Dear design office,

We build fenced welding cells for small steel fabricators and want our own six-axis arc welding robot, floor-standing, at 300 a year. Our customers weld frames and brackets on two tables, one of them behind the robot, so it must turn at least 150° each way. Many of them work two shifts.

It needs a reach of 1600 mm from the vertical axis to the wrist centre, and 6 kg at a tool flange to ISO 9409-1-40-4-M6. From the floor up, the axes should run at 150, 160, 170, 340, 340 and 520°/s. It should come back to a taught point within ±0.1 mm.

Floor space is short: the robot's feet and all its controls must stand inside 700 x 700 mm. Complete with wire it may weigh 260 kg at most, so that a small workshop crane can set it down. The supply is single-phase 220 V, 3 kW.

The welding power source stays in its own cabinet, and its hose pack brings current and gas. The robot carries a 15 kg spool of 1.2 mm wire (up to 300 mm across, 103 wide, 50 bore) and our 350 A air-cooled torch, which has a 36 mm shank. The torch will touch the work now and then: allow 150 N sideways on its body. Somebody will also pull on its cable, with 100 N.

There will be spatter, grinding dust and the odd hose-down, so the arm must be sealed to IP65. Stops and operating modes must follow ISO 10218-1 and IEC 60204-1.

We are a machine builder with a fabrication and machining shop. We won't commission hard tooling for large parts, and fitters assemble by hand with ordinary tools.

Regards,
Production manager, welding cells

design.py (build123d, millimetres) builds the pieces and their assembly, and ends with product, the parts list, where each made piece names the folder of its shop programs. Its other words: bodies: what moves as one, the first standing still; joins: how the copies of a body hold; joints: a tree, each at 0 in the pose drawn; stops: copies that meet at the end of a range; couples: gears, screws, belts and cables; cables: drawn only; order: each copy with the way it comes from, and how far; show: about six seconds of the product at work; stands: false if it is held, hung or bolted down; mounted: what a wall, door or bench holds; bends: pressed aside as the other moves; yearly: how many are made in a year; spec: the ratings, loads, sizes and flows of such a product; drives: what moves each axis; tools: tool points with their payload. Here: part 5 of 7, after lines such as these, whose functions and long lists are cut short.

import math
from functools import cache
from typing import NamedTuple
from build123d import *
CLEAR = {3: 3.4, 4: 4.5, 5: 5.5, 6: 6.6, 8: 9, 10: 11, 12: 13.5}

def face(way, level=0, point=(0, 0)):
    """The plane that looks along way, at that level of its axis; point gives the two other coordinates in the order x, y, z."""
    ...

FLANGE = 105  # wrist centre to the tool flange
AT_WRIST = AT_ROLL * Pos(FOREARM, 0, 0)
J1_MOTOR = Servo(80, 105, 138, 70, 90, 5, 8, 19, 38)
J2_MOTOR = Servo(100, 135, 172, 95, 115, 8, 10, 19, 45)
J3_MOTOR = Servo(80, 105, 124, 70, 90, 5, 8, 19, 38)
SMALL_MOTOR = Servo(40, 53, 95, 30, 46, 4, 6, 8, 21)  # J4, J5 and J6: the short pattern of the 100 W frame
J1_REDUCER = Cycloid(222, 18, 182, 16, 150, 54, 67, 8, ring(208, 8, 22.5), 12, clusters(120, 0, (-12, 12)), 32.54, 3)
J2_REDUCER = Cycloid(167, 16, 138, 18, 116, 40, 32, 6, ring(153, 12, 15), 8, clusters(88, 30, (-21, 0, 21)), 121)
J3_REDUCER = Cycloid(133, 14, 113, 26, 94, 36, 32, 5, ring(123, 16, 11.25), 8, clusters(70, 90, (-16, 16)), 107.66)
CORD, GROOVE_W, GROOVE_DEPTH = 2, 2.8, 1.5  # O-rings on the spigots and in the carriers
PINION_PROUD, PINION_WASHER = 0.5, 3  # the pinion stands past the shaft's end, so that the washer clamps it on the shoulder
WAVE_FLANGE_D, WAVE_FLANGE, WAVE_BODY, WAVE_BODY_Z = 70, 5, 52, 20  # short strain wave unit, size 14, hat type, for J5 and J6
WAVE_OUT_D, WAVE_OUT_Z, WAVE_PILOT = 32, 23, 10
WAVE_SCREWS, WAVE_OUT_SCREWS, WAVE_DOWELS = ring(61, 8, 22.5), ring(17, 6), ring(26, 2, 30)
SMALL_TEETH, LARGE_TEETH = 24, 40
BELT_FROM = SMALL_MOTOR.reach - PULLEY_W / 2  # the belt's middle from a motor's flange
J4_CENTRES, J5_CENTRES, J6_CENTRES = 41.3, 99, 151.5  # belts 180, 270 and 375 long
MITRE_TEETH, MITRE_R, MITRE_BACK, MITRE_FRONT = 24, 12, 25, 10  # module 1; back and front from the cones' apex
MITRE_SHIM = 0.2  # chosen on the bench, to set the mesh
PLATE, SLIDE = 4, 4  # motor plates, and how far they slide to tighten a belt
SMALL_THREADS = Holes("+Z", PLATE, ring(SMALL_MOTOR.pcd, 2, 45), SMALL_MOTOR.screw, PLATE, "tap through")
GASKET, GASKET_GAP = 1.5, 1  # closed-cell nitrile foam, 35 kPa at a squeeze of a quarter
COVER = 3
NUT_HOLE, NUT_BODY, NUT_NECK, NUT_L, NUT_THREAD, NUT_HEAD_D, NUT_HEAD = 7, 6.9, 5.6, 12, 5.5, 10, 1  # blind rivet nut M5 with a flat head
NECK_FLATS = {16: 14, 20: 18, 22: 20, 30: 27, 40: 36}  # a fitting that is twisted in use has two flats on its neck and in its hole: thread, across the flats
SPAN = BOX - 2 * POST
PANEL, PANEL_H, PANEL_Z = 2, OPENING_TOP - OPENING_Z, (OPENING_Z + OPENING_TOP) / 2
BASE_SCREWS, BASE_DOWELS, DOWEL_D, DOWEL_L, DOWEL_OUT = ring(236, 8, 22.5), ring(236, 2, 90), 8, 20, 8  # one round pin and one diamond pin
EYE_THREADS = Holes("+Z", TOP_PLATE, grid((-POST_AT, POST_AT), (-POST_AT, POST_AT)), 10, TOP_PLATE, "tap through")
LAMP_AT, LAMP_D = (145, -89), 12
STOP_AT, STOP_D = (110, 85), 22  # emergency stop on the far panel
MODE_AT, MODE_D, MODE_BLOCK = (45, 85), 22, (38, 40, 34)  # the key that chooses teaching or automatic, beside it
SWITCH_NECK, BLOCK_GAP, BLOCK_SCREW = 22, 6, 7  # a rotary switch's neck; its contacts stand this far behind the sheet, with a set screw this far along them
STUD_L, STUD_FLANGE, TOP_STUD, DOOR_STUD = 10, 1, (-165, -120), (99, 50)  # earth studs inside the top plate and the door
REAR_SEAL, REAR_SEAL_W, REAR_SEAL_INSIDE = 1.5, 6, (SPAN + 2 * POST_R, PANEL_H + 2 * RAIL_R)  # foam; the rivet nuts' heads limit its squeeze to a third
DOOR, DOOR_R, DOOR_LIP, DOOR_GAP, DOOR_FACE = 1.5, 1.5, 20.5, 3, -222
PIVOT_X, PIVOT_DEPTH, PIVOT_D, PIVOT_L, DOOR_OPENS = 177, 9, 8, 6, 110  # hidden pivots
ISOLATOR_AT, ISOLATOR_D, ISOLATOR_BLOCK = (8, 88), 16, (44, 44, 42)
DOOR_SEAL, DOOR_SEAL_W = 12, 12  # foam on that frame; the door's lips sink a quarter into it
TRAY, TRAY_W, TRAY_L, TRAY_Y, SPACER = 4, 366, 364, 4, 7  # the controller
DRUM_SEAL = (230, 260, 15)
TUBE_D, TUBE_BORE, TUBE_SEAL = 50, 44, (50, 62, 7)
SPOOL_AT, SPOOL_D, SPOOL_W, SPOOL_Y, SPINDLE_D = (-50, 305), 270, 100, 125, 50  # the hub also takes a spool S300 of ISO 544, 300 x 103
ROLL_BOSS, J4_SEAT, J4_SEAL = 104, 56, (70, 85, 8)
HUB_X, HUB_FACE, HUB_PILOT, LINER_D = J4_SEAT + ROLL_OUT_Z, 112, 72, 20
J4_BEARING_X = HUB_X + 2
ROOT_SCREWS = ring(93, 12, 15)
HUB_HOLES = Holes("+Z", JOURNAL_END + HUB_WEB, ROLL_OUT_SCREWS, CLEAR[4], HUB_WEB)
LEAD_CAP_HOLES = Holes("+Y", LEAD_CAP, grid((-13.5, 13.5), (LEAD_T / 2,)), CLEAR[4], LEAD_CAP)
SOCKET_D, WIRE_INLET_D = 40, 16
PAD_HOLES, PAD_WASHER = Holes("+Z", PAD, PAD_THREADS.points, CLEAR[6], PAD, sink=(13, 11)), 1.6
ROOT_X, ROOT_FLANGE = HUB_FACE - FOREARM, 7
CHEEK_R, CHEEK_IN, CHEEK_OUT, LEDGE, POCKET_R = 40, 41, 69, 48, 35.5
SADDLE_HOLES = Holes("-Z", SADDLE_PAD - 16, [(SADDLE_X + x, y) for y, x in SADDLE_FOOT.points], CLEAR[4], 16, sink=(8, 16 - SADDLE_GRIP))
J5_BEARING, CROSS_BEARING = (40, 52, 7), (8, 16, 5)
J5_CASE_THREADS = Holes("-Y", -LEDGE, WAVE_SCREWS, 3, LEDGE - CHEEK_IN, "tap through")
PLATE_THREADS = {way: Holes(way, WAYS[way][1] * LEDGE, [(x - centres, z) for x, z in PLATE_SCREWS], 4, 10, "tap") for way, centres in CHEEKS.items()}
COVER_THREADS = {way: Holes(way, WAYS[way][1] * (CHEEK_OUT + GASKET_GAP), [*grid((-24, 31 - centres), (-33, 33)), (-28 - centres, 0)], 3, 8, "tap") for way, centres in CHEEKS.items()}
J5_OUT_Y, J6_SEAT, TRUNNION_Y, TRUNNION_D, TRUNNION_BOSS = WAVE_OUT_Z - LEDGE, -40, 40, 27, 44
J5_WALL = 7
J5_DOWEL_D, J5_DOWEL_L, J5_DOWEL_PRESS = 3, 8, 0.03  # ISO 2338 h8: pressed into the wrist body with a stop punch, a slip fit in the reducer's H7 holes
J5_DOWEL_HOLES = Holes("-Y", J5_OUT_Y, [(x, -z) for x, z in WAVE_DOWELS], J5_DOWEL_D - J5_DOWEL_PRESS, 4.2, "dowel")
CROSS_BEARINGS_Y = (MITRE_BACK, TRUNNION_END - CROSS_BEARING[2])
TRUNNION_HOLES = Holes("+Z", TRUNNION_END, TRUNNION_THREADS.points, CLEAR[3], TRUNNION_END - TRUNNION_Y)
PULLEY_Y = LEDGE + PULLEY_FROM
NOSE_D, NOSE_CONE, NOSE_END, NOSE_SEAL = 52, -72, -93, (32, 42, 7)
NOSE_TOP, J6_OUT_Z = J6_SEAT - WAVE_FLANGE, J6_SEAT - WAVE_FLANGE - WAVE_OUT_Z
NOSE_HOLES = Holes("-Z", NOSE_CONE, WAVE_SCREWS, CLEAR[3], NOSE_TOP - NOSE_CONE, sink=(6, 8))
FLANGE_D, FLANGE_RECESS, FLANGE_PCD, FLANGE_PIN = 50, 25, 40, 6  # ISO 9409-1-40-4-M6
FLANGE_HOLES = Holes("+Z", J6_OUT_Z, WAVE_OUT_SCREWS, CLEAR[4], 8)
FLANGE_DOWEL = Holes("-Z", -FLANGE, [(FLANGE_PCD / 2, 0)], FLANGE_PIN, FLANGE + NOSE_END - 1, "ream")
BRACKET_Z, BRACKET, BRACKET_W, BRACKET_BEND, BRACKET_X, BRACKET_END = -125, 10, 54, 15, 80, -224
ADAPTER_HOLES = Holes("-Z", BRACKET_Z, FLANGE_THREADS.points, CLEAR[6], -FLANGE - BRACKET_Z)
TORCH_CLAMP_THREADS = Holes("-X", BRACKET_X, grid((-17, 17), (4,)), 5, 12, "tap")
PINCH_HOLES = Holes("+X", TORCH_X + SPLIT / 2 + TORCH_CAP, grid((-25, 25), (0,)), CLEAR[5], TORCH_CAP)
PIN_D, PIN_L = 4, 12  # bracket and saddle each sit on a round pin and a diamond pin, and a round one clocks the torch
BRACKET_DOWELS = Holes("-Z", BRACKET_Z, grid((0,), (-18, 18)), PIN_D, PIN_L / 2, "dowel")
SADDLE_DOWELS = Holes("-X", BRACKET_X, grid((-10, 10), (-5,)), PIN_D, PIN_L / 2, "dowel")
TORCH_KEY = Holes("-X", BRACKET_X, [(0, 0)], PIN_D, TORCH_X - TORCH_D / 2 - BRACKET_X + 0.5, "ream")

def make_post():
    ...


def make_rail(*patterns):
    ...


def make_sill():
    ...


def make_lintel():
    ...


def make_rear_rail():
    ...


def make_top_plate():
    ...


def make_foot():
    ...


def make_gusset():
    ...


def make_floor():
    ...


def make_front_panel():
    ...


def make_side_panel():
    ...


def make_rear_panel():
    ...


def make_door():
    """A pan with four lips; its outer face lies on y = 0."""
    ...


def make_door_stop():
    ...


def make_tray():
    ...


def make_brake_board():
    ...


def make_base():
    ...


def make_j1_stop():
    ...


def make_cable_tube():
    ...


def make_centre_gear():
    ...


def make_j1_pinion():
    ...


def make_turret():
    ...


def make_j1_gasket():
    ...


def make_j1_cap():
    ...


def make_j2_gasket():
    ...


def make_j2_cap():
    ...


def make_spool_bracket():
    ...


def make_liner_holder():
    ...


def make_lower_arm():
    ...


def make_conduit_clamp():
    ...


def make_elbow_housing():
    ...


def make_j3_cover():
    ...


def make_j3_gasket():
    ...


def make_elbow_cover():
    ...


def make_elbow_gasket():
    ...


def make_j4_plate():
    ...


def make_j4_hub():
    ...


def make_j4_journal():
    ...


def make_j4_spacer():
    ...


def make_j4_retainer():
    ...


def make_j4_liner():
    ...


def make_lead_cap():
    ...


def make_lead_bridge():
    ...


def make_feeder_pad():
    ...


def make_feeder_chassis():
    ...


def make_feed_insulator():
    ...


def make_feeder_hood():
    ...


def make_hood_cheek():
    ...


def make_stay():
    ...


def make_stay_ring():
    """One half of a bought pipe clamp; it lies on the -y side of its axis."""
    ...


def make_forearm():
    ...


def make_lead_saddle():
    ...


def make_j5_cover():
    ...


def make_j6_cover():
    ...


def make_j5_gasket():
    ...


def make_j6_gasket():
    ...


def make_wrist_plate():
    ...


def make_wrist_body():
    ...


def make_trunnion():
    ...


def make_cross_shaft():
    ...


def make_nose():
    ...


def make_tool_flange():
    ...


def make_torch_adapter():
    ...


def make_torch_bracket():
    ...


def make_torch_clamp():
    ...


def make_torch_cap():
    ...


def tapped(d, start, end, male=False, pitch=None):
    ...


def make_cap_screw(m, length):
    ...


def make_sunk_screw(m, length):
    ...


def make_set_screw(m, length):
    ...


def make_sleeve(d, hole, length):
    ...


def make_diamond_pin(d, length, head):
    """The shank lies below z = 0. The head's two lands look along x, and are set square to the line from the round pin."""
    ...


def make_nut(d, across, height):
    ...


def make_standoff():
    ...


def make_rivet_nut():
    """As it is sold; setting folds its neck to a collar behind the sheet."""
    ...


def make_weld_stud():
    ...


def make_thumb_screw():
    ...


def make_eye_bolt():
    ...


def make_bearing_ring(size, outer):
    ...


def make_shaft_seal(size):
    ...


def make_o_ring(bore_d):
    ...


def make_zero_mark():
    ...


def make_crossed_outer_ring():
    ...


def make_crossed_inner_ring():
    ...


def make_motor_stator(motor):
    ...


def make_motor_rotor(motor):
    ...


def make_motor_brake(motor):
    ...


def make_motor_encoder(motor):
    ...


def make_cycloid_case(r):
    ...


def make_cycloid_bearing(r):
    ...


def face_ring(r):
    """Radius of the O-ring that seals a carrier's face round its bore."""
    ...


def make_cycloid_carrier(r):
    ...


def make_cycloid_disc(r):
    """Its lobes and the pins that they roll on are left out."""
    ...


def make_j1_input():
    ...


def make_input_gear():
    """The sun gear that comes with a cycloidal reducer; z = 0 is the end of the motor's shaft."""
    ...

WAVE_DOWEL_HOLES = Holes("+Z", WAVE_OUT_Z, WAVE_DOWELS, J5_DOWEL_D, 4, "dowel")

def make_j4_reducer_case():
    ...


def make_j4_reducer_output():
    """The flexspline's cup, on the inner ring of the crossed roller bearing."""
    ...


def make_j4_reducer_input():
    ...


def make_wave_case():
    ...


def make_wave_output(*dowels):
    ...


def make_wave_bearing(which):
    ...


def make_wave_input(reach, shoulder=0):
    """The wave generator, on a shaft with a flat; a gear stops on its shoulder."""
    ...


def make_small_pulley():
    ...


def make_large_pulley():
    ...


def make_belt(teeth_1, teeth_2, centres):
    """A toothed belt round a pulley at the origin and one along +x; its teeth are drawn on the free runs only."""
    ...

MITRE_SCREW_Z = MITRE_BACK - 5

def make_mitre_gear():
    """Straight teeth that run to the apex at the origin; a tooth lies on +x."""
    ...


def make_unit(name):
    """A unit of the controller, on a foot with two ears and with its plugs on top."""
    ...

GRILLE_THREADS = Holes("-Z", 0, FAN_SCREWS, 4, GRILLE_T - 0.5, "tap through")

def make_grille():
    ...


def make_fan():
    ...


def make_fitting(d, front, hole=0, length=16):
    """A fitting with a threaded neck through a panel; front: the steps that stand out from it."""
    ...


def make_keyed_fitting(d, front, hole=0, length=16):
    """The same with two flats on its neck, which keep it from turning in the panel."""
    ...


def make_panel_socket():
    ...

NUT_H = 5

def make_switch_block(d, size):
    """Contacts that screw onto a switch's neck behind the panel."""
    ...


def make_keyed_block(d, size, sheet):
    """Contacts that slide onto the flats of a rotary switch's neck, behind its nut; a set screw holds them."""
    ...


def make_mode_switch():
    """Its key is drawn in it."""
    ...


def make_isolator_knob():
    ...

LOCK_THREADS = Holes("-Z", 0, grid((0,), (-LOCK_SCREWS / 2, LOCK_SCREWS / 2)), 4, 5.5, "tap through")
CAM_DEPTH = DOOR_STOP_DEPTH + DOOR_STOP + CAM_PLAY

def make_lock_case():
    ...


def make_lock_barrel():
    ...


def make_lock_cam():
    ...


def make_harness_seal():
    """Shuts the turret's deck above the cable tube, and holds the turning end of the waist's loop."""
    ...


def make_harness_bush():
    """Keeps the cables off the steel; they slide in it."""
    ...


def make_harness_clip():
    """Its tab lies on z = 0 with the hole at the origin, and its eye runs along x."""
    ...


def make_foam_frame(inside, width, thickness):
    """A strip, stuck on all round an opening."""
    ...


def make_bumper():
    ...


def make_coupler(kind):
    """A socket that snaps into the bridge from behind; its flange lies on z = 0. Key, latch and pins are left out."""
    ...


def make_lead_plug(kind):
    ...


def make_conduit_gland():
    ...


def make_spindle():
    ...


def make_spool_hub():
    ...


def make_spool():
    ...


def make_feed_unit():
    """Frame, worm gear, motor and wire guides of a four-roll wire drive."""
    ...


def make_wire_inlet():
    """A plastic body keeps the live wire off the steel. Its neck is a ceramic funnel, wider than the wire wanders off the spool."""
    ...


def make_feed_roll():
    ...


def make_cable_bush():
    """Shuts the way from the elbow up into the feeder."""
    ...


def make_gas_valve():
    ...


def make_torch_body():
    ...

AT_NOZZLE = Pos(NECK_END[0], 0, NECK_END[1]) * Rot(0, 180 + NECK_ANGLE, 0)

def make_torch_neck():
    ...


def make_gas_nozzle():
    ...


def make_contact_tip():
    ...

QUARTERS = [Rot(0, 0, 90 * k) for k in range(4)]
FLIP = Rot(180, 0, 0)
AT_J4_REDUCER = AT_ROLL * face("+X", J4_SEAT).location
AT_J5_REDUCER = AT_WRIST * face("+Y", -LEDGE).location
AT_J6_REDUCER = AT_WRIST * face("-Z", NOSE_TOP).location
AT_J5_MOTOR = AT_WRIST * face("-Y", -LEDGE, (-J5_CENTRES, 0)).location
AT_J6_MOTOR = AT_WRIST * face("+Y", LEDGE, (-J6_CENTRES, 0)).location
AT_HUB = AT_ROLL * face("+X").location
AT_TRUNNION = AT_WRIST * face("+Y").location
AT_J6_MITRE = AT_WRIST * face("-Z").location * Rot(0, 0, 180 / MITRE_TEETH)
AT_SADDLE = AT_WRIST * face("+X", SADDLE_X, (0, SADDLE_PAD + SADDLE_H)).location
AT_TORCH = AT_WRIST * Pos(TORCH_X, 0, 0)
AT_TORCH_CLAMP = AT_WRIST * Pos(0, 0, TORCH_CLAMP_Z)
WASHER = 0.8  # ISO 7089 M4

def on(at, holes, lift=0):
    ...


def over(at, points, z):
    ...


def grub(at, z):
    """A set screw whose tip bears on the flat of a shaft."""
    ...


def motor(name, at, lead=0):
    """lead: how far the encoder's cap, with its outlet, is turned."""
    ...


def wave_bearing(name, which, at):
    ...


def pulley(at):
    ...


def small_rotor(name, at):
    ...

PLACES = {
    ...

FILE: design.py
    "forearm": {
        "J4 reducer output": [AT_J4_REDUCER],
        "J4 journal": [AT_HUB],
        "J4 bearing inner ring": [AT_HUB * Pos(0, 0, J4_BEARING_X)],
        "J4 hub": [AT_HUB],
        "J4 liner": [AT_HUB],
        "Hub screw": on(AT_HUB, HUB_HOLES),
        "Forearm": [AT_WRIST],
        "Forearm screw": over(AT_HUB, ROOT_SCREWS, HUB_FACE + ROOT_FLANGE),
        "J5 reducer case": [AT_J5_REDUCER],
        **wave_bearing("J5", "front", AT_J5_REDUCER),
        "J5 case screw": on(AT_WRIST, J5_CASE_THREADS, WAVE_FLANGE),
        "J5 bearing outer ring": [AT_TRUNNION * Pos(0, 0, TRUNNION_Y)],
        **motor("J5 motor", AT_J5_MOTOR, 45),
        **motor("J6 motor", AT_J6_MOTOR, 90),
        "Lead saddle": [AT_SADDLE],
        "Lead cap": [AT_SADDLE],
        "Lead washer": on(AT_SADDLE, LEAD_CAP_HOLES),
        "Lead cap screw": on(AT_SADDLE, LEAD_CAP_HOLES, WASHER),
        "Lead saddle screw": on(AT_WRIST, SADDLE_HOLES),
        "Wrist motor plate": [AT_J5_MOTOR, AT_J6_MOTOR],
        "J5 motor screw": over(AT_J5_MOTOR * FLIP * QUARTERS[1], SMALL_THREADS.points, SMALL_MOTOR.flange),
        "J6 motor screw": over(AT_J6_MOTOR * FLIP * QUARTERS[1], SMALL_THREADS.points, SMALL_MOTOR.flange),
        "J5 plate screw": on(AT_WRIST, PLATE_THREADS["-Y"], PLATE),
        "J6 plate screw": on(AT_WRIST, PLATE_THREADS["+Y"], PLATE),
        "J5 belt": [AT_J5_MOTOR * Pos(0, 0, BELT_FROM)],
        "J6 belt": [AT_J6_MOTOR * Pos(0, 0, BELT_FROM)],
        "J5 gasket": [AT_WRIST * face("-Y", -CHEEK_OUT).location],
        "J6 gasket": [AT_WRIST * face("+Y", CHEEK_OUT).location],
        "J5 cover": [AT_WRIST * face("-Y", -CHEEK_OUT - GASKET_GAP).location],
        "J6 cover": [AT_WRIST * face("+Y", CHEEK_OUT + GASKET_GAP).location],
        "J5 cover screw": on(AT_WRIST, COVER_THREADS["-Y"], COVER),
        "J6 cover screw": on(AT_WRIST, COVER_THREADS["+Y"], COVER),
    },
    "J5 input": {"J5 reducer input": [AT_J5_REDUCER], **pulley(AT_WRIST * face("-Y", -PULLEY_Y).location)},
    "J5 rotor": small_rotor("J5 motor", AT_J5_MOTOR),
    "wrist": {
        "J5 reducer output": [AT_J5_REDUCER],
        **wave_bearing("J5", "rear", AT_J5_REDUCER),
        "J5 dowel": on(AT_WRIST, J5_DOWEL_HOLES, -J5_DOWEL_HOLES.depth),
        "Wrist body": [AT_WRIST],
        "J5 output screw": over(AT_J5_REDUCER, WAVE_OUT_SCREWS, WAVE_OUT_Z + J5_WALL),
        "Trunnion": [AT_TRUNNION],
        "Trunnion screw": on(AT_TRUNNION, TRUNNION_HOLES),
        "J5 bearing inner ring": [AT_TRUNNION * Pos(0, 0, TRUNNION_Y)],
        "Cross bearing outer ring": [AT_TRUNNION * Pos(0, 0, y) for y in CROSS_BEARINGS_Y],
        "J6 reducer case": [AT_J6_REDUCER],
        **wave_bearing("J6", "front", AT_J6_REDUCER),
        "Nose": [AT_WRIST],
        "Nose seal": [AT_WRIST * Pos(0, 0, NOSE_END)],
        "Nose screw": on(AT_WRIST, NOSE_HOLES),
    },
    "J6 cross": {
        "Cross shaft": [AT_TRUNNION],
        "Cross bearing inner ring": [AT_TRUNNION * Pos(0, 0, y) for y in CROSS_BEARINGS_Y],
        "Mitre gear": [AT_TRUNNION],
        "Mitre set screw": [grub(AT_TRUNNION, MITRE_SCREW_Z)],
        **pulley(AT_TRUNNION * Pos(0, 0, PULLEY_Y)),
    },
    "J6 input": {"J6 reducer input": [AT_J6_MITRE * Pos(0, 0, -NOSE_TOP)], "Mitre shim": [AT_J6_MITRE * Pos(0, 0, MITRE_BACK)], "Mitre gear": [AT_J6_MITRE], "Mitre set screw": [grub(AT_J6_MITRE, MITRE_SCREW_Z)]},
    "J6 rotor": small_rotor("J6 motor", AT_J6_MOTOR),
    "flange": {
        "J6 reducer output": [AT_J6_REDUCER],
        **wave_bearing("J6", "rear", AT_J6_REDUCER),
        "Tool flange": [AT_WRIST],
        "Tool flange screw": over(AT_J6_REDUCER, WAVE_OUT_SCREWS, WAVE_OUT_Z + FLANGE_HOLES.depth),
        "Flange dowel": over(AT_WRIST, FLANGE_DOWEL.points, -FLANGE - 8),
        "Torch adapter": [AT_WRIST],
        "Torch bracket": [AT_WRIST],
        "Adapter screw": on(AT_WRIST, ADAPTER_HOLES, BRACKET),
        "Torch clamp": [AT_TORCH_CLAMP],
        "Torch clamp screw": on(AT_TORCH_CLAMP, TORCH_CLAMP_THREADS, BRACKET),
        "Torch dowel": [on(AT_WRIST, BRACKET_DOWELS, -PIN_L / 2)[0], on(AT_TORCH_CLAMP, SADDLE_DOWELS, -PIN_L / 2)[0], *on(AT_TORCH_CLAMP, TORCH_KEY, -PIN_L)],
        "Torch diamond pin": [on(AT_WRIST, BRACKET_DOWELS)[1], on(AT_TORCH_CLAMP, SADDLE_DOWELS)[1] * Rot(0, 0, 90)],
        "Torch cap": [AT_TORCH_CLAMP],
        "Pinch screw": on(AT_TORCH_CLAMP, PINCH_HOLES),
        "Torch body": [AT_TORCH],
        "Torch neck": [AT_TORCH],
        "Gas nozzle": [AT_TORCH * AT_NOZZLE],
        "Contact tip": [AT_TORCH * AT_NOZZLE],
    },
}


def places(piece):
    return [at for body in PLACES.values() for at in body.get(piece, [])]


def copies(*pieces, body=None):
    """The names of the copies of these pieces, on one body or on all; a name that has its number stands for itself."""
    names = []
    for piece in pieces:
        owners = [owner for owner, held in PLACES.items() for _ in held.get(piece, [])]
        names += [f"{piece}-{k}" for k, owner in enumerate(owners, 1) if body in (None, owner)] if owners else [piece]
    return names


def point(at, x=0, y=0, z=0):
    return tuple(round(v, 3) for v in (at * Pos(x, y, z)).position)


if __name__ == "__main__":
    assembly = Compound(children=[
        *[at * make_foot() for at in places("Foot")],  # Foot
        *[at * make_post() for at in places("Post")],  # Post
        *[at * make_gusset() for at in places("Gusset")],  # Gusset
        *[at * make_sill() for at in places("Sill")],  # Sill
        *[at * make_lintel() for at in places("Lintel")],  # Lintel
        *[at * make_rail() for at in places("Rail")],  # Rail
        *[at * make_rear_rail() for at in places("Rear rail")],  # Rear rail
        *[at * make_rivet_nut() for at in places("Rivet nut")],  # Rivet nut
        *[at * make_cap_screw(5, 16) for at in places("Rear panel screw")],  # Rear panel screw
        *[at * make_floor() for at in places("Floor")],  # Floor
        *[at * make_top_plate() for at in places("Top plate")],  # Top plate
        *[at * make_front_panel() for at in places("Front panel")],  # Front panel
        *[at * make_side_panel() for at in places("Side panel")],  # Side panel
        *[at * make_rear_panel() for at in places("Rear panel")],  # Rear panel
        *[at * make_foam_frame(REAR_SEAL_INSIDE, REAR_SEAL_W, REAR_SEAL) for at in places("Rear seal")],  # Rear seal
        *[at * make_door() for at in places("Door")],  # Door
        *[at * make_door_stop() for at in places("Door stop")],  # Door stop
        *[at * make_foam_frame((SPAN - 2 * DOOR_SEAL_W, PANEL_H - 2 * DOOR_SEAL_W), DOOR_SEAL_W, DOOR_SEAL) for at in places("Door seal")],  # Door seal
        *[at * make_eye_bolt() for at in places("Eye bolt")],  # Eye bolt
        *[at * make_sleeve(14, PIVOT_D + 0.2, DOOR_GAP - NUT_HEAD) for at in places("Pivot washer")],  # Pivot washer
        *[at * make_sleeve(PIVOT_D, 5.3, PIVOT_L) for at in places("Pivot sleeve")],  # Pivot sleeve
        *[at * make_cap_screw(5, 20) for at in places("Pivot screw")],  # Pivot screw
        *[at * make_lock_case() for at in places("Lock case")],  # Lock case
        *[at * make_lock_barrel() for at in places("Lock barrel")],  # Lock barrel
        *[at * make_lock_cam() for at in places("Lock cam")],  # Lock cam
        *[at * make_sleeve(9, 4.3, 0.8) for at in places("Cam washer")],  # Cam washer
        *[at * make_cap_screw(4, 8) for at in places("Cam screw")],  # Cam screw
        *[at * make_cap_screw(4, 6) for at in places("Lock screw")],  # Lock screw
        *[at * make_isolator_knob() for at in places("Isolator knob")],  # Isolator knob
        *[at * make_nut(ISOLATOR_D, 22, NUT_H) for at in places("Isolator nut")],  # Isolator nut
        *[at * make_keyed_block(ISOLATOR_D, ISOLATOR_BLOCK, DOOR) for at in places("Isolator contacts")],  # Isolator contacts
        *[at * make_set_screw(4, 8) for at in places("Contacts set screw")],  # Contacts set screw
        *[at * make_grille() for at in places("Filter grille")],  # Filter grille
        *[at * make_fan() for at in places("Fan")],  # Fan
        *[at * make_cap_screw(4, 35) for at in places("Fan screw")],  # Fan screw
        *[at * make_cap_screw(4, 10) for at in places("Grille screw")],  # Grille screw
        *[at * make_fitting(LAMP_D, [(16, 0, 2), (11, 2, 4)]) for at in places("Lamp")],  # Lamp
        *[at * make_nut(LAMP_D, 15, NUT_H) for at in places("Lamp nut")],  # Lamp nut
        *[at * make_fitting(STOP_D, [(30, 0, 10), (20, 10, 16), (40, 16, 28)]) for at in places("Emergency stop button")],  # Emergency stop button
        *[at * make_switch_block(STOP_D, (30, 40, 40)) for at in places("Emergency stop contacts")],  # Emergency stop contacts
        *[at * make_mode_switch() for at in places("Mode switch")],  # Mode switch
        *[at * make_nut(MODE_D, 27, NUT_H) for at in places("Mode switch nut")],  # Mode switch nut
        *[at * make_keyed_block(MODE_D, MODE_BLOCK, PANEL) for at in places("Mode switch contacts")],  # Mode switch contacts
        *[at * make_fitting(20, [(26, 0, 5), (22, 5, 22)], 11) for at in places("Mains gland")],  # Mains gland
        *[at * make_nut(20, 24, NUT_H) for at in places("Mains gland nut")],  # Mains gland nut
        *[at * make_panel_socket() for at in places("Pendant socket")],  # Pendant socket
        *[at * make_nut(20, 24, NUT_H) for at in places("Pendant socket nut")],  # Pendant socket nut
        *[at * make_panel_socket() for at in places("Welder socket")],  # Welder socket
        *[at * make_nut(20, 24, NUT_H) for at in places("Welder socket nut")],  # Welder socket nut
        *[at * make_panel_socket() for at in places("Guard socket")],  # Guard socket
        *[at * make_nut(20, 24, NUT_H) for at in places("Guard socket nut")],  # Guard socket nut
        *[at * make_panel_socket() for at in places("Release socket")],  # Release socket
        *[at * make_nut(20, 24, NUT_H) for at in places("Release socket nut")],  # Release socket nut
        *[at * make_panel_socket() for at in places("Feeder socket")],  # Feeder socket
        *[at * make_nut(20, 24, NUT_H) for at in places("Feeder socket nut")],  # Feeder socket nut
        *[at * make_keyed_fitting(30, [(42, 0, 5), (34, 5, 20)], 13) for at in places("Welding socket")],  # Welding socket
        *[at * make_nut(30, 36, NUT_H) for at in places("Welding socket nut")],  # Welding socket nut
        *[at * make_fitting(12, [(17, 0, 5), (12, 5, 14)], 6) for at in places("Gas inlet")],  # Gas inlet
        *[at * make_nut(12, 17, NUT_H) for at in places("Gas inlet nut")],  # Gas inlet nut
        *[at * make_cap_screw(6, 16) for at in places("Earth stud")],  # Earth stud
        *[at * make_nut(6, 10, 5.2) for at in places("Earth nut")],  # Earth nut
        *[at * make_weld_stud() for at in places("Bonding stud")],  # Bonding stud
        *[at * make_nut(6, 10, 5.2) for at in places("Bonding nut")],  # Bonding nut
        *[at * make_harness_seal() for at in places("Harness seal")],  # Harness seal
        *[at * make_harness_bush() for at in places("Harness bush")],  # Harness bush
        *[at * make_weld_stud() for at in places("Clip stud")],  # Clip stud
        *[at * make_harness_clip() for at in places("Harness clip")],  # Harness clip
        *[at * make_nut(6, 10, 5.2) for at in places("Clip nut")],  # Clip nut
        *[at * make_tray() for at in places("Tray")],  # Tray
        *[at * make_sleeve(10, 5.3, SPACER) for at in places("Tray spacer")],  # Tray spacer
        *[at * make_cap_screw(5, 25) for at in places("Tray screw")],  # Tray screw
        *[at * make_sleeve(20, 0, 8) for at in places("Tray rest")],  # Tray rest
        *[at * make_unit("Large servo drive") for at in places("Large servo drive")],  # Large servo drive
        *[at * make_unit("Small servo drive") for at in places("Small servo drive")],  # Small servo drive
        *[at * make_unit("Breaker") for at in places("Breaker")],  # Breaker
        *[at * make_unit("Mains filter") for at in places("Mains filter")],  # Mains filter
        *[at * make_unit("Contactor") for at in places("Contactor")],  # Contactor
        *[at * make_unit("Power supply") for at in places("Power supply")],  # Power supply
        *[at * make_unit("Controller") for at in places("Controller")],  # Controller
        *[at * make_unit("Safety module") for at in places("Safety module")],  # Safety module
        *[at * make_unit("Encoder battery") for at in places("Encoder battery")],  # Encoder battery
        *[at * make_cap_screw(4, 6) for at in places("Unit screw")],  # Unit screw
        *[at * make_sleeve(8, 4.3, 1.5) for at in places("Earth washer")],  # Earth washer
        *[at * make_cap_screw(4, 6) for at in places("Earth screw")],  # Earth screw
        *[at * make_standoff() for at in places("Standoff")],  # Standoff
        *[at * make_brake_board() for at in places("Brake board")],  # Brake board
        *[at * make_cap_screw(3, 6) for at in places("Board screw")],  # Board screw
        *[at * make_base() for at in places("Base")],  # Base
        *[at * make_sleeve(DOWEL_D, 0, DOWEL_L) for at in places("Base dowel")],  # Base dowel
        *[at * make_diamond_pin(DOWEL_D, DOWEL_L, DOWEL_OUT) for at in places("Base diamond pin")],  # Base diamond pin
        *[at * make_cap_screw(10, 30) for at in places("Base screw")],  # Base screw
        *[at * make_cable_tube() for at in places("Cable tube")],  # Cable tube
        *[at * make_shaft_seal(DRUM_SEAL) for at in places("Drum seal")],  # Drum seal
        *[at * make_j1_stop() for at in places("J1 stop")],  # J1 stop
        *[at * make_cap_screw(6, 25) for at in places("J1 stop screw")],  # J1 stop screw
        *[at * make_bumper() for at in places("J1 buffer")],  # J1 buffer
        *[at * make_cycloid_case(J1_REDUCER) for at in places("J1 reducer case")],  # J1 reducer case

        *[at * make_cycloid_bearing(J1_REDUCER) for at in places("J1 main bearing")],  # J1 main bearing
        *[at * make_cycloid_carrier(J1_REDUCER) for at in places("J1 reducer carrier")],  # J1 reducer carrier
        *[at * make_cycloid_disc(J1_REDUCER) for at in places("J1 cycloid disc")],  # J1 cycloid disc
        *[at * make_o_ring(J1_REDUCER.body - 2 * GROOVE_DEPTH) for at in places("J1 O-ring")],  # J1 O-ring
        *[at * make_o_ring(2 * face_ring(J1_REDUCER) - CORD) for at in places("J1 face O-ring")],  # J1 face O-ring
        *[at * make_j1_input() for at in places("J1 reducer input")],  # J1 reducer input
        *[at * make_cap_screw(12, 30) for at in places("J1 carrier screw")],  # J1 carrier screw
        *[at * make_cap_screw(8, 30) for at in places("J1 case screw")],  # J1 case screw
        *[at * make_centre_gear() for at in places("Centre gear")],  # Centre gear
        *[at * make_cap_screw(5, 25) for at in places("Centre gear screw")],  # Centre gear screw
        *[at * make_j1_pinion() for at in places("J1 pinion")],  # J1 pinion
        *[at * make_sleeve(26, CLEAR[5], PINION_WASHER) for at in places("Pinion washer")],  # Pinion washer
        *[at * make_cap_screw(5, 12) for at in places("Pinion screw")],  # Pinion screw
        *[at * make_motor_stator(J1_MOTOR) for at in places("J1 motor stator")],  # J1 motor stator
        *[at * make_motor_rotor(J1_MOTOR) for at in places("J1 motor rotor")],  # J1 motor rotor
        *[at * make_motor_brake(J1_MOTOR) for at in places("J1 motor brake")],  # J1 motor brake
        *[at * make_motor_encoder(J1_MOTOR) for at in places("J1 motor encoder")],  # J1 motor encoder
        *[at * make_cap_screw(5, 16) for at in places("J1 motor screw")],  # J1 motor screw
        *[at * make_turret() for at in places("Turret")],  # Turret
        *[at * make_shaft_seal(TUBE_SEAL) for at in places("Tube seal")],  # Tube seal
        *[at * make_j1_gasket() for at in places("J1 gasket")],  # J1 gasket
        *[at * make_j1_cap() for at in places("J1 cap")],  # J1 cap
        *[at * make_cap_screw(4, 12) for at in places("J1 cap screw")],  # J1 cap screw
        *[at * make_cycloid_case(J2_REDUCER) for at in places("J2 reducer case")],  # J2 reducer case
        *[at * make_cycloid_bearing(J2_REDUCER) for at in places("J2 main bearing")],  # J2 main bearing
        *[at * make_cycloid_carrier(J2_REDUCER) for at in places("J2 reducer carrier")],  # J2 reducer carrier
        *[at * make_cycloid_disc(J2_REDUCER) for at in places("J2 cycloid disc")],  # J2 cycloid disc
        *[at * make_o_ring(J2_REDUCER.body - 2 * GROOVE_DEPTH) for at in places("J2 O-ring")],  # J2 O-ring
        *[at * make_o_ring(2 * face_ring(J2_REDUCER) - CORD) for at in places("J2 face O-ring")],  # J2 face O-ring
        *[at * make_input_gear() for at in places("J2 input gear")],  # J2 input gear
        *[at * make_cap_screw(5, 30) for at in places("Input gear screw")],  # Input gear screw
        *[at * make_cap_screw(6, 30) for at in places("J2 case screw")],  # J2 case screw
        *[at * make_cap_screw(8, 25) for at in places("J2 carrier screw")],  # J2 carrier screw
        *[at * make_motor_stator(J2_MOTOR) for at in places("J2 motor stator")],  # J2 motor stator
        *[at * make_motor_rotor(J2_MOTOR) for at in places("J2 motor rotor")],  # J2 motor rotor
        *[at * make_motor_brake(J2_MOTOR) for at in places("J2 motor brake")],  # J2 motor brake
        *[at * make_motor_encoder(J2_MOTOR) for at in places("J2 motor encoder")],  # J2 motor encoder
        *[at * make_cap_screw(8, 20) for at in places("J2 motor screw")],  # J2 motor screw
        *[at * make_j2_gasket() for at in places("J2 gasket")],  # J2 gasket
        *[at * make_j2_cap() for at in places("J2 cap")],  # J2 cap
        *[at * make_cap_screw(4, 12) for at in places("J2 cap screw")],  # J2 cap screw
        *[at * make_conduit_gland() for at in places("Conduit gland")],  # Conduit gland
        *[at * make_set_screw(8, 8) for at in places("Grease plug")],  # Grease plug
        *[at * make_zero_mark() for at in places("Zero mark")],  # Zero mark
        *[at * make_spool_bracket() for at in places("Spool bracket")],  # Spool bracket
        *[at * make_cap_screw(8, 20) for at in places("Spool bracket screw")],  # Spool bracket screw
        *[at * make_liner_holder() for at in places("Liner holder")],  # Liner holder
        *[at * make_spindle() for at in places("Spindle")],  # Spindle
        *[at * make_cap_screw(8, 20) for at in places("Spindle screw")],  # Spindle screw
        *[at * make_spool_hub() for at in places("Spool hub")],  # Spool hub
        *[at * make_nut(SPINDLE_D, 66, 12) for at in places("Spool nut")],  # Spool nut
        *[at * make_spool() for at in places("Wire spool")],  # Wire spool
        *[at * make_lower_arm() for at in places("Lower arm")],  # Lower arm
        *[at * make_conduit_clamp() for at in places("Conduit clamp")],  # Conduit clamp
        *[at * make_cap_screw(5, 16) for at in places("Conduit clamp screw")],  # Conduit clamp screw
        *[at * make_elbow_housing() for at in places("Elbow housing")],  # Elbow housing
        *[at * make_cycloid_case(J3_REDUCER) for at in places("J3 reducer case")],  # J3 reducer case
        *[at * make_cycloid_bearing(J3_REDUCER) for at in places("J3 main bearing")],  # J3 main bearing
        *[at * make_cycloid_carrier(J3_REDUCER) for at in places("J3 reducer carrier")],  # J3 reducer carrier
        *[at * make_cycloid_disc(J3_REDUCER) for at in places("J3 cycloid disc")],  # J3 cycloid disc
        *[at * make_o_ring(J3_REDUCER.body - 2 * GROOVE_DEPTH) for at in places("J3 O-ring")],  # J3 O-ring
        *[at * make_o_ring(2 * face_ring(J3_REDUCER) - CORD) for at in places("J3 face O-ring")],  # J3 face O-ring
        *[at * make_input_gear() for at in places("J3 input gear")],  # J3 input gear
        *[at * make_cap_screw(5, 25) for at in places("J3 case screw")],  # J3 case screw
        *[at * make_cap_screw(8, 25) for at in places("J3 carrier screw")],  # J3 carrier screw
        *[at * make_motor_stator(J3_MOTOR) for at in places("J3 motor stator")],  # J3 motor stator
        *[at * make_motor_rotor(J3_MOTOR) for at in places("J3 motor rotor")],  # J3 motor rotor
        *[at * make_motor_brake(J3_MOTOR) for at in places("J3 motor brake")],  # J3 motor brake
        *[at * make_motor_encoder(J3_MOTOR) for at in places("J3 motor encoder")],  # J3 motor encoder
        *[at * make_cap_screw(5, 20) for at in places("J3 motor screw")],  # J3 motor screw
        *[at * make_j3_gasket() for at in places("J3 gasket")],  # J3 gasket
        *[at * make_j3_cover() for at in places("J3 cover")],  # J3 cover
        *[at * make_sunk_screw(3, 10) for at in places("J3 cover screw")],  # J3 cover screw
        *[at * make_j4_reducer_case() for at in places("J4 reducer case")],  # J4 reducer case
        *[at * make_j4_reducer_output() for at in places("J4 reducer output")],  # J4 reducer output
        *[at * make_j4_reducer_input() for at in places("J4 reducer input")],  # J4 reducer input
        *[at * make_j4_spacer() for at in places("J4 spacer")],  # J4 spacer
        *[at * make_cap_screw(3, 30) for at in places("J4 case screw")],  # J4 case screw
        *[at * make_j4_journal() for at in places("J4 journal")],  # J4 journal
        *[at * make_crossed_outer_ring() for at in places("J4 bearing outer ring")],  # J4 bearing outer ring
        *[at * make_crossed_inner_ring() for at in places("J4 bearing inner ring")],  # J4 bearing inner ring
        *[at * make_j4_retainer() for at in places("J4 retainer")],  # J4 retainer
        *[at * make_cap_screw(3, 12) for at in places("J4 retainer screw")],  # J4 retainer screw
        *[at * make_shaft_seal(J4_SEAL) for at in places("J4 seal")],  # J4 seal
        *[at * make_motor_stator(SMALL_MOTOR) for at in places("J4 motor stator")],  # J4 motor stator
        *[at * make_motor_rotor(SMALL_MOTOR) for at in places("J4 motor rotor")],  # J4 motor rotor
        *[at * make_motor_brake(SMALL_MOTOR) for at in places("J4 motor brake")],  # J4 motor brake
        *[at * make_motor_encoder(SMALL_MOTOR) for at in places("J4 motor encoder")],  # J4 motor encoder
        *[at * make_j4_plate() for at in places("J4 motor plate")],  # J4 motor plate
        *[at * make_cap_screw(4, 10) for at in places("J4 motor screw")],  # J4 motor screw
        *[at * make_cap_screw(4, 12) for at in places("J4 plate screw")],  # J4 plate screw
        *[at * make_small_pulley() for at in places("Small pulley")],  # Small pulley
        *[at * make_set_screw(3, 4) for at in places("Pulley set screw")],  # Pulley set screw
        *[at * make_large_pulley() for at in places("Large pulley")],  # Large pulley
        *[at * make_cap_screw(3, 10) for at in places("Large pulley screw")],  # Large pulley screw
        *[at * make_belt(LARGE_TEETH, SMALL_TEETH, J4_CENTRES) for at in places("J4 belt")],  # J4 belt
        *[at * make_elbow_gasket() for at in places("Elbow gasket")],  # Elbow gasket
        *[at * make_elbow_cover() for at in places("Elbow cover")],  # Elbow cover
        *[at * make_cap_screw(4, 10) for at in places("Elbow cover screw")],  # Elbow cover screw
        *[at * make_j4_hub() for at in places("J4 hub")],  # J4 hub
        *[at * make_j4_liner() for at in places("J4 liner")],  # J4 liner
        *[at * make_cap_screw(4, 30) for at in places("Hub screw")],  # Hub screw
        *[at * make_forearm() for at in places("Forearm")],  # Forearm
        *[at * make_cap_screw(4, 12) for at in places("Forearm screw")],  # Forearm screw
        *[at * make_wave_case() for at in places("J5 reducer case")],  # J5 reducer case
        *[at * make_wave_output(WAVE_DOWEL_HOLES) for at in places("J5 reducer output")],  # J5 reducer output
        *[at * make_wave_input(SMALL_MOTOR.reach) for at in places("J5 reducer input")],  # J5 reducer input
        *[at * make_wave_bearing("front") for at in places("J5 front bearing")],  # J5 front bearing
        *[at * make_wave_bearing("rear") for at in places("J5 rear bearing")],  # J5 rear bearing
        *[at * make_motor_stator(SMALL_MOTOR) for at in places("J5 motor stator")],  # J5 motor stator
        *[at * make_motor_rotor(SMALL_MOTOR) for at in places("J5 motor rotor")],  # J5 motor rotor
        *[at * make_motor_brake(SMALL_MOTOR) for at in places("J5 motor brake")],  # J5 motor brake
        *[at * make_motor_encoder(SMALL_MOTOR) for at in places("J5 motor encoder")],  # J5 motor encoder
        *[at * make_cap_screw(4, 10) for at in places("J5 motor screw")],  # J5 motor screw
        *[at * make_cap_screw(4, 12) for at in places("J5 plate screw")],  # J5 plate screw
        *[at * make_belt(SMALL_TEETH, SMALL_TEETH, J5_CENTRES) for at in places("J5 belt")],  # J5 belt
        *[at * make_j5_gasket() for at in places("J5 gasket")],  # J5 gasket
        *[at * make_j5_cover() for at in places("J5 cover")],  # J5 cover
        *[at * make_sunk_screw(3, 10) for at in places("J5 cover screw")],  # J5 cover screw
        *[at * make_wave_case() for at in places("J6 reducer case")],  # J6 reducer case
        *[at * make_wave_output() for at in places("J6 reducer output")],  # J6 reducer output
        *[at * make_wave_input(-NOSE_TOP - MITRE_FRONT - 2, -NOSE_TOP - MITRE_BACK - MITRE_SHIM) for at in places("J6 reducer input")],  # J6 reducer input
        *[at * make_wave_bearing("front") for at in places("J6 front bearing")],  # J6 front bearing
        *[at * make_wave_bearing("rear") for at in places("J6 rear bearing")],  # J6 rear bearing
        *[at * make_motor_stator(SMALL_MOTOR) for at in places("J6 motor stator")],  # J6 motor stator
        *[at * make_motor_rotor(SMALL_MOTOR) for at in places("J6 motor rotor")],  # J6 motor rotor
        *[at * make_motor_brake(SMALL_MOTOR) for at in places("J6 motor brake")],  # J6 motor brake
        *[at * make_motor_encoder(SMALL_MOTOR) for at in places("J6 motor encoder")],  # J6 motor encoder
        *[at * make_cap_screw(4, 10) for at in places("J6 motor screw")],  # J6 motor screw
        *[at * make_cap_screw(4, 12) for at in places("J6 plate screw")],  # J6 plate screw
        *[at * make_belt(SMALL_TEETH, SMALL_TEETH, J6_CENTRES) for at in places("J6 belt")],  # J6 belt
        *[at * make_j6_gasket() for at in places("J6 gasket")],  # J6 gasket
        *[at * make_j6_cover() for at in places("J6 cover")],  # J6 cover
        *[at * make_sunk_screw(3, 10) for at in places("J6 cover screw")],  # J6 cover screw
        *[at * make_wrist_plate() for at in places("Wrist motor plate")],  # Wrist motor plate
        *[at * make_lead_saddle() for at in places("Lead saddle")],  # Lead saddle
        *[at * make_cap_screw(4, 16) for at in places("Lead saddle screw")],  # Lead saddle screw
        *[at * make_lead_bridge() for at in places("Lead bridge")],  # Lead bridge
        *[at * make_cap_screw(4, 20) for at in places("Lead bridge screw")],  # Lead bridge screw
        *[at * make_lead_cap() for at in places("Lead cap")],  # Lead cap
        *[at * make_cap_screw(4, 20) for at in places("Lead cap screw")],  # Lead cap screw
        *[at * make_sleeve(9, 4.3, WASHER) for at in places("Lead washer")],  # Lead washer
        *[at * make_coupler("Wrist") for at in places("Wrist coupler")],  # Wrist coupler
        *[at * make_lead_plug("Wrist") for at in places("Wrist plug")],  # Wrist plug
        *[at * make_coupler("Signal") for at in places("Signal coupler")],  # Signal coupler
        *[at * make_lead_plug("Signal") for at in places("Signal plug")],  # Signal plug
        *[at * make_cap_screw(3, 12) for at in places("J5 case screw")],  # J5 case screw
        *[at * make_cap_screw(4, 12) for at in places("J5 output screw")],  # J5 output screw
        *[at * make_sleeve(J5_DOWEL_D, 0, J5_DOWEL_L) for at in places("J5 dowel")],  # J5 dowel
        *[at * make_bearing_ring(J5_BEARING, True) for at in places("J5 bearing outer ring")],  # J5 bearing outer ring
        *[at * make_bearing_ring(J5_BEARING, False) for at in places("J5 bearing inner ring")],  # J5 bearing inner ring
        *[at * make_wrist_body() for at in places("Wrist body")],  # Wrist body
        *[at * make_trunnion() for at in places("Trunnion")],  # Trunnion
        *[at * make_cap_screw(3, 16) for at in places("Trunnion screw")],  # Trunnion screw
        *[at * make_cross_shaft() for at in places("Cross shaft")],  # Cross shaft
        *[at * make_bearing_ring(CROSS_BEARING, True) for at in places("Cross bearing outer ring")],  # Cross bearing outer ring
        *[at * make_bearing_ring(CROSS_BEARING, False) for at in places("Cross bearing inner ring")],  # Cross bearing inner ring
        *[at * make_mitre_gear() for at in places("Mitre gear")],  # Mitre gear
        *[at * make_sleeve(14, 8.1, MITRE_SHIM) for at in places("Mitre shim")],  # Mitre shim
        *[at * make_set_screw(3, 4) for at in places("Mitre set screw")],  # Mitre set screw
        *[at * make_nose() for at in places("Nose")],  # Nose
        *[at * make_shaft_seal(NOSE_SEAL) for at in places("Nose seal")],  # Nose seal
        *[at * make_cap_screw(3, 30) for at in places("Nose screw")],  # Nose screw
        *[at * make_tool_flange() for at in places("Tool flange")],  # Tool flange
        *[at * make_cap_screw(4, 14) for at in places("Tool flange screw")],  # Tool flange screw
        *[at * make_sleeve(FLANGE_PIN, 0, 16) for at in places("Flange dowel")],  # Flange dowel
        *[at * make_torch_adapter() for at in places("Torch adapter")],  # Torch adapter
        *[at * make_torch_bracket() for at in places("Torch bracket")],  # Torch bracket
        *[at * make_cap_screw(6, 40) for at in places("Adapter screw")],  # Adapter screw
        *[at * make_torch_clamp() for at in places("Torch clamp")],  # Torch clamp
        *[at * make_cap_screw(5, 20) for at in places("Torch clamp screw")],  # Torch clamp screw
        *[at * make_torch_cap() for at in places("Torch cap")],  # Torch cap
        *[at * make_sleeve(PIN_D, 0, PIN_L) for at in places("Torch dowel")],  # Torch dowel
        *[at * make_diamond_pin(PIN_D, PIN_L, PIN_L / 2) for at in places("Torch diamond pin")],  # Torch diamond pin
        *[at * make_cap_screw(5, 25) for at in places("Pinch screw")],  # Pinch screw
        *[at * make_torch_body() for at in places("Torch body")],  # Torch body
        *[at * make_torch_neck() for at in places("Torch neck")],  # Torch neck
        *[at * make_gas_nozzle() for at in places("Gas nozzle")],  # Gas nozzle
        *[at * make_contact_tip() for at in places("Contact tip")],  # Contact tip
        *[at * make_feeder_pad() for at in places("Feeder pad")],  # Feeder pad
        *[at * make_cap_screw(6, 20) for at in places("Pad screw")],  # Pad screw
        *[at * make_sleeve(12, 6.4, PAD_WASHER) for at in places("Pad washer")],  # Pad washer
        *[at * make_stay() for at in places("Stay")],  # Stay
        *[at * make_stay_ring() for at in places("Stay ring")],  # Stay ring
        *[at * make_cap_screw(4, 12) for at in places("Ring screw")],  # Ring screw
        *[at * make_nut(4, 7, 3.2) for at in places("Ring nut")],  # Ring nut
        *[at * make_set_screw(4, 16) for at in places("Stay set screw")],  # Stay set screw
        *[at * make_feeder_chassis() for at in places("Feeder chassis")],  # Feeder chassis
        *[at * make_cap_screw(5, 12) for at in places("Chassis screw")],  # Chassis screw
        *[at * make_feeder_hood() for at in places("Feeder hood")],  # Feeder hood
        *[at * make_hood_cheek() for at in places("Hood cheek")],  # Hood cheek
        *[at * make_cable_bush() for at in places("Cable bush")],  # Cable bush
        *[at * make_feed_insulator() for at in places("Feed insulator")],  # Feed insulator
        *[at * make_feed_unit() for at in places("Feed unit")],  # Feed unit
        *[at * make_feed_roll() for at in places("Feed roll")],  # Feed roll
        *[at * make_gas_valve() for at in places("Gas valve")],  # Gas valve
        *[at * make_cap_screw(4, 20) for at in places("Feed unit screw")],  # Feed unit screw
        *[at * make_cap_screw(4, 12) for at in places("Valve screw")],  # Valve screw
        *[at * make_nut(4, 7, 3.2) for at in places("Valve nut")],  # Valve nut
        *[at * make_keyed_fitting(SOCKET_D, [(64, 0, 8), ((56, 40), 8, 30), (30, 30, 44), (36, 44, 60)], 6) for at in places("Torch socket")],  # Torch socket
        *[at * make_nut(SOCKET_D, 46, NUT_H) for at in places("Torch socket nut")],  # Torch socket nut
        *[at * make_wire_inlet() for at in places("Wire inlet")],  # Wire inlet
        *[at * make_nut(WIRE_INLET_D, 22, NUT_H) for at in places("Wire inlet nut")],  # Wire inlet nut
        *[at * make_thumb_screw() for at in places("Thumb screw")],  # Thumb screw
    ])

# ---------------------------------------------------------------- the product

ORANGE, GREY, DARK = "#ff8200 paint", "#909090 paint", "#555555 paint"


def made(folder, material, finish, *threads, **more):
    return {"folder": folder, "material": material, "finish": finish, **({"threads": [t for holes in threads for t in holes.threads()]} if threads else {}), **more}


def unit(name, material, finish, grams, threads=None, **more):
    return {"bought": name, "material": material, "finish": finish, "grams": grams, **({"threads": threads} if threads else {}), **more}


def cap_screw(m, length):
    return {"bought": f"ISO4762 M{m}x{length}", "finish": "blackened steel"}


def neck(d, length=16):
    return [tapped(d, (0, 0, 0), (0, 0, -length), True, 1.5)]


def nut(d, height=NUT_H):
    return [tapped(d, (0, 0, 0), (0, 0, height), False, 1.5)]


def shaft_end(servo):
    return [tapped(5, (0, 0, servo.reach), (0, 0, servo.reach - 13))]


def hub_thread(d, z):
    return [tapped(3, (4, 0, z), (d / 2, 0, z))]


def block_thread(d, size):
    return [tapped(4, (-NECK_FLATS[d] / 2, 0, BLOCK_SCREW), (-size[0] / 2, 0, BLOCK_SCREW))]


J1_SERVO = "AC servo motor 1 kW 220 V, 80 frame, 3.18 N m, 3000 rpm rated, 5000 at most, shaft seal, 24 V brake, 23 bit absolute encoder"
J2_SERVO = "AC servo motor 1.5 kW 220 V, 100 frame, 4.77 N m, 3000 rpm rated, 5000 at most, shaft seal, 24 V brake, 23 bit absolute encoder"
J3_SERVO = "AC servo motor 750 W 220 V, 80 frame, 2.39 N m, 3000 rpm rated, 5000 at most, shaft seal, 24 V brake, 23 bit absolute encoder"
SMALL_SERVO = "AC servo motor 100 W 220 V, 40 frame, 0.32 N m, 6000 rpm at most, shaft 8 x 21 with flat, 24 V brake, 23 bit absolute encoder"
WRIST_SERVO = f"{SMALL_SERVO}, torsion lead cut to length"
J1_UNIT = "cycloidal reducer, hollow, frame 50, 32.54 to 1, 490 N m"
J2_UNIT = "cycloidal reducer, frame 60, 121 to 1, 600 N m"
J3_UNIT = "cycloidal reducer, frame 25, 133 x 62, 107.66 to 1, 245 N m"
J4_UNIT = "strain wave reducer, hollow unit 20, 50 to 1, 25 N m, 21 bore, 187 N m tilting"
J5_UNIT = "strain wave reducer, short high-torque unit 14, hat type, 70 x 28, input shaft on two bearings, 100 to 1, 10 N m"
J6_UNIT = "strain wave reducer, short high-torque unit 14, hat type, 70 x 28, input shaft on two bearings, 50 to 1, 7 N m"
LOCK, TORCH = "quarter-turn cabinet lock with escutcheon", "robot MIG torch 350 A, air-cooled, 31 degree neck, insulated shank with pin hole, built-in sprung collision switch 24 V"
FEED, SPOOL_HUB = "four-roll wire drive with 24 V 80 W gear motor", "spool hub 50 with friction brake"
WIRE_INLET = "insulating quick coupling M16 for a wire liner, with a ceramic funnel"
ESTOP, ISOLATOR, LAMP = "emergency stop button 22 mm, 2 NC", "rotary isolator switch 2 pole 32 A 250 V, neck with two flats", "signal lamp 12 mm 24 V LED"
DRIVE_PORTS = "safe torque off, separate control supply input 220 V 0.2 A, two Ethernet ports and encoder battery input"
MODE_SWITCH = "panel key switch 22 mm, 2 positions, maintained, 1 NO + 1 NC, 24 V, key comes out in both, neck with two flats"
POWER_COUPLER = "latching motor connector 4 pole, 600 V 5 A, keyed, each contact in its own cell: cable plug and snap-in socket"
SIGNAL_COUPLER = "latching encoder and brake connector 10 pole, 50 V 2 A, keyed: cable plug and snap-in socket"
ROLL_BEARING = "crossed roller bearing 60 x 90 x 13, split outer ring, 24.3 kN"

WELD_STUD = unit("weld stud M6 x 10, ISO 13918", "mild steel", "copper", 2.3, [tapped(6, (0, 0, STUD_FLANGE), (0, 0, STUD_L), True)])

PIECES = {
    # pedestal
    "Foot": made("foot", "mild steel S235", GREY),
    "Post": made("post", "mild steel S235", GREY),
    "Gusset": made("gusset", "mild steel S235", GREY),
    "Sill": made("sill", "mild steel S235", GREY),
    "Lintel": made("lintel", "mild steel S235", GREY),
    "Rail": made("rail", "mild steel S235", GREY),
    "Rear rail": made("rear_rail", "mild steel S235", GREY),
    "Rivet nut": unit("blind rivet nut M5, flat head, sheet 0.5-3, steel", "steel", "zinc steel", 2, [tapped(5, (0, 0, NUT_THREAD - NUT_L), (0, 0, -NUT_L))]),
    "Rear panel screw": cap_screw(5, 16),
    "Floor": made("floor", "mild steel S235", GREY),
    "Top plate": made("top_plate", "mild steel S235", GREY, EYE_THREADS),
    "Front panel": made("front_panel", "steel DC01", GREY),
    "Side panel": made("side_panel", "steel DC01", GREY),
    "Rear panel": made("rear_panel", "steel DC01", GREY),
    "Rear seal": unit("self-adhesive closed-cell EPDM foam strip 6 x 1.5", "foam", "black rubber", 2),
    "Door": made("door", "steel DC01", GREY),
    "Door stop": made("door_stop", "mild steel S235", GREY),
    "Door seal": unit("self-adhesive closed-cell EPDM foam strip 12 x 12", "foam", "black rubber", 22),
    "Eye bolt": unit("eye bolt DIN580 M10, zinc-plated", "forged steel C15E", "#f2f2f2 paint", 93, [tapped(10, (0, 0, 0), (0, 0, -17), True)]),
    "Pivot washer": unit("nylon spacer 8.2 x 14 x 2", "PA6", "white plastic", 0.2),
    "Pivot sleeve": unit("spacer sleeve 5.3 x 8 x 6", "brass", "brass", 1.4),
    "Pivot screw": cap_screw(5, 20),
    "Lock case": unit(LOCK, "zinc", "#f2f2f2 paint", 60, LOCK_THREADS.threads()),
    "Lock barrel": unit(LOCK, "zinc", "chrome", 18, [tapped(4, (0, 0, -CAM_DEPTH - 3), (0, 0, 5 - CAM_DEPTH))]),
    "Lock cam": unit(LOCK, "steel", "zinc steel", 18),
    "Cam washer": {"bought": "ISO7089 M4"},
    "Cam screw": cap_screw(4, 8),
    "Lock screw": cap_screw(4, 6),
    "Isolator knob": unit(ISOLATOR, "PA6", "#606060 plastic", 15, neck(ISOLATOR_D, SWITCH_NECK)),
    "Isolator nut": unit(ISOLATOR, "PA6", "black plastic", 2, nut(ISOLATOR_D)),
    "Isolator contacts": unit(ISOLATOR, "PA6", "black plastic", 110, block_thread(ISOLATOR_D, ISOLATOR_BLOCK)),
    "Contacts set screw": {"bought": "ISO4026 M4x8", "finish": "blackened steel"},
    "Filter grille": unit("filter grille with mat for a 120 fan", "ABS", "white plastic", 90, GRILLE_THREADS.threads()),
    "Fan": unit("fan 120 x 25, 24 V 4 W", "PBT", "black plastic", 150),
    "Fan screw": cap_screw(4, 35),
    "Grille screw": cap_screw(4, 10),
    "Lamp": unit(LAMP, "brass", "grey plastic", 12, neck(LAMP_D)),
    "Lamp nut": unit(LAMP, "brass", "grey plastic", 3, nut(LAMP_D)),
    "Emergency stop button": unit(ESTOP, "PA6", "red plastic", 30, neck(STOP_D)),
    "Emergency stop contacts": unit(ESTOP, "PA6", "black plastic", 35, nut(STOP_D, 15)),
    "Mode switch": unit(MODE_SWITCH, "zinc", "chrome", 70, neck(MODE_D, SWITCH_NECK)),
    "Mode switch nut": unit(MODE_SWITCH, "zinc", "nickel", 8, nut(MODE_D)),
    "Mode switch contacts": unit(MODE_SWITCH, "PA6", "black plastic", 40, block_thread(MODE_D, MODE_BLOCK)),
    "Mains gland": unit("cable gland M20 with strain relief", "PA6", "black plastic", 14, neck(20)),
    "Mains gland nut": unit("cable gland M20 with strain relief", "PA6", "black plastic", 1, nut(20)),
    "Pendant socket": unit("circular panel socket 12 pole, keyed", "zinc", "nickel", 30, neck(20)),
    "Pendant socket nut": unit("circular panel socket 12 pole, keyed", "zinc", "nickel", 6, nut(20)),
    "Welder socket": unit("circular panel socket 14 pole, keyed", "zinc", "nickel", 30, neck(20)),
    "Welder socket nut": unit("circular panel socket 14 pole, keyed", "zinc", "nickel", 6, nut(20)),
    "Guard socket": unit("circular panel socket 10 pole, keyed", "zinc", "nickel", 30, neck(20)),
    "Guard socket nut": unit("circular panel socket 10 pole, keyed", "zinc", "nickel", 6, nut(20)),
    "Release socket": unit("circular panel socket 8 pole, keyed", "zinc", "nickel", 30, neck(20)),
    "Release socket nut": unit("circular panel socket 8 pole, keyed", "zinc", "nickel", 6, nut(20)),
    "Feeder socket": unit("circular panel socket 7 pole, keyed", "zinc", "nickel", 30, neck(20)),
    "Feeder socket nut": unit("circular panel socket 7 pole, keyed", "zinc", "nickel", 6, nut(20)),
    "Welding socket": unit("welding panel socket 70-95, 500 A, in an insulating body", "brass", "black plastic", 120, neck(30)),
    "Welding socket nut": unit("welding panel socket 70-95, 500 A, in an insulating body", "brass", "black plastic", 17, nut(30)),
    "Gas inlet": unit("bulkhead push-in fitting for 6 mm hose", "brass", "nickel", 18, neck(12)),
    "Gas inlet nut": unit("bulkhead push-in fitting for 6 mm hose", "brass", "nickel", 6, nut(12)),
    "Earth stud": cap_screw(6, 16),
    "Earth nut": {"bought": "ISO4032 M6"},
    "Bonding stud": WELD_STUD,
    "Bonding nut": {"bought": "ISO4032 M6"},
    "Harness seal": unit("split membrane cable gland for a 52 hole, pierced for its cables", "rubber EPDM", "black rubber", 20),
    "Harness bush": unit("open cable bush for a 50 hole, with a flared mouth", "PA6", "black plastic", 10),
    "Clip stud": WELD_STUD,
    "Harness clip": unit("cable clip 34, for M6", "PA6", "black plastic", 5),
    "Clip nut": {"bought": "ISO4032 M6"},
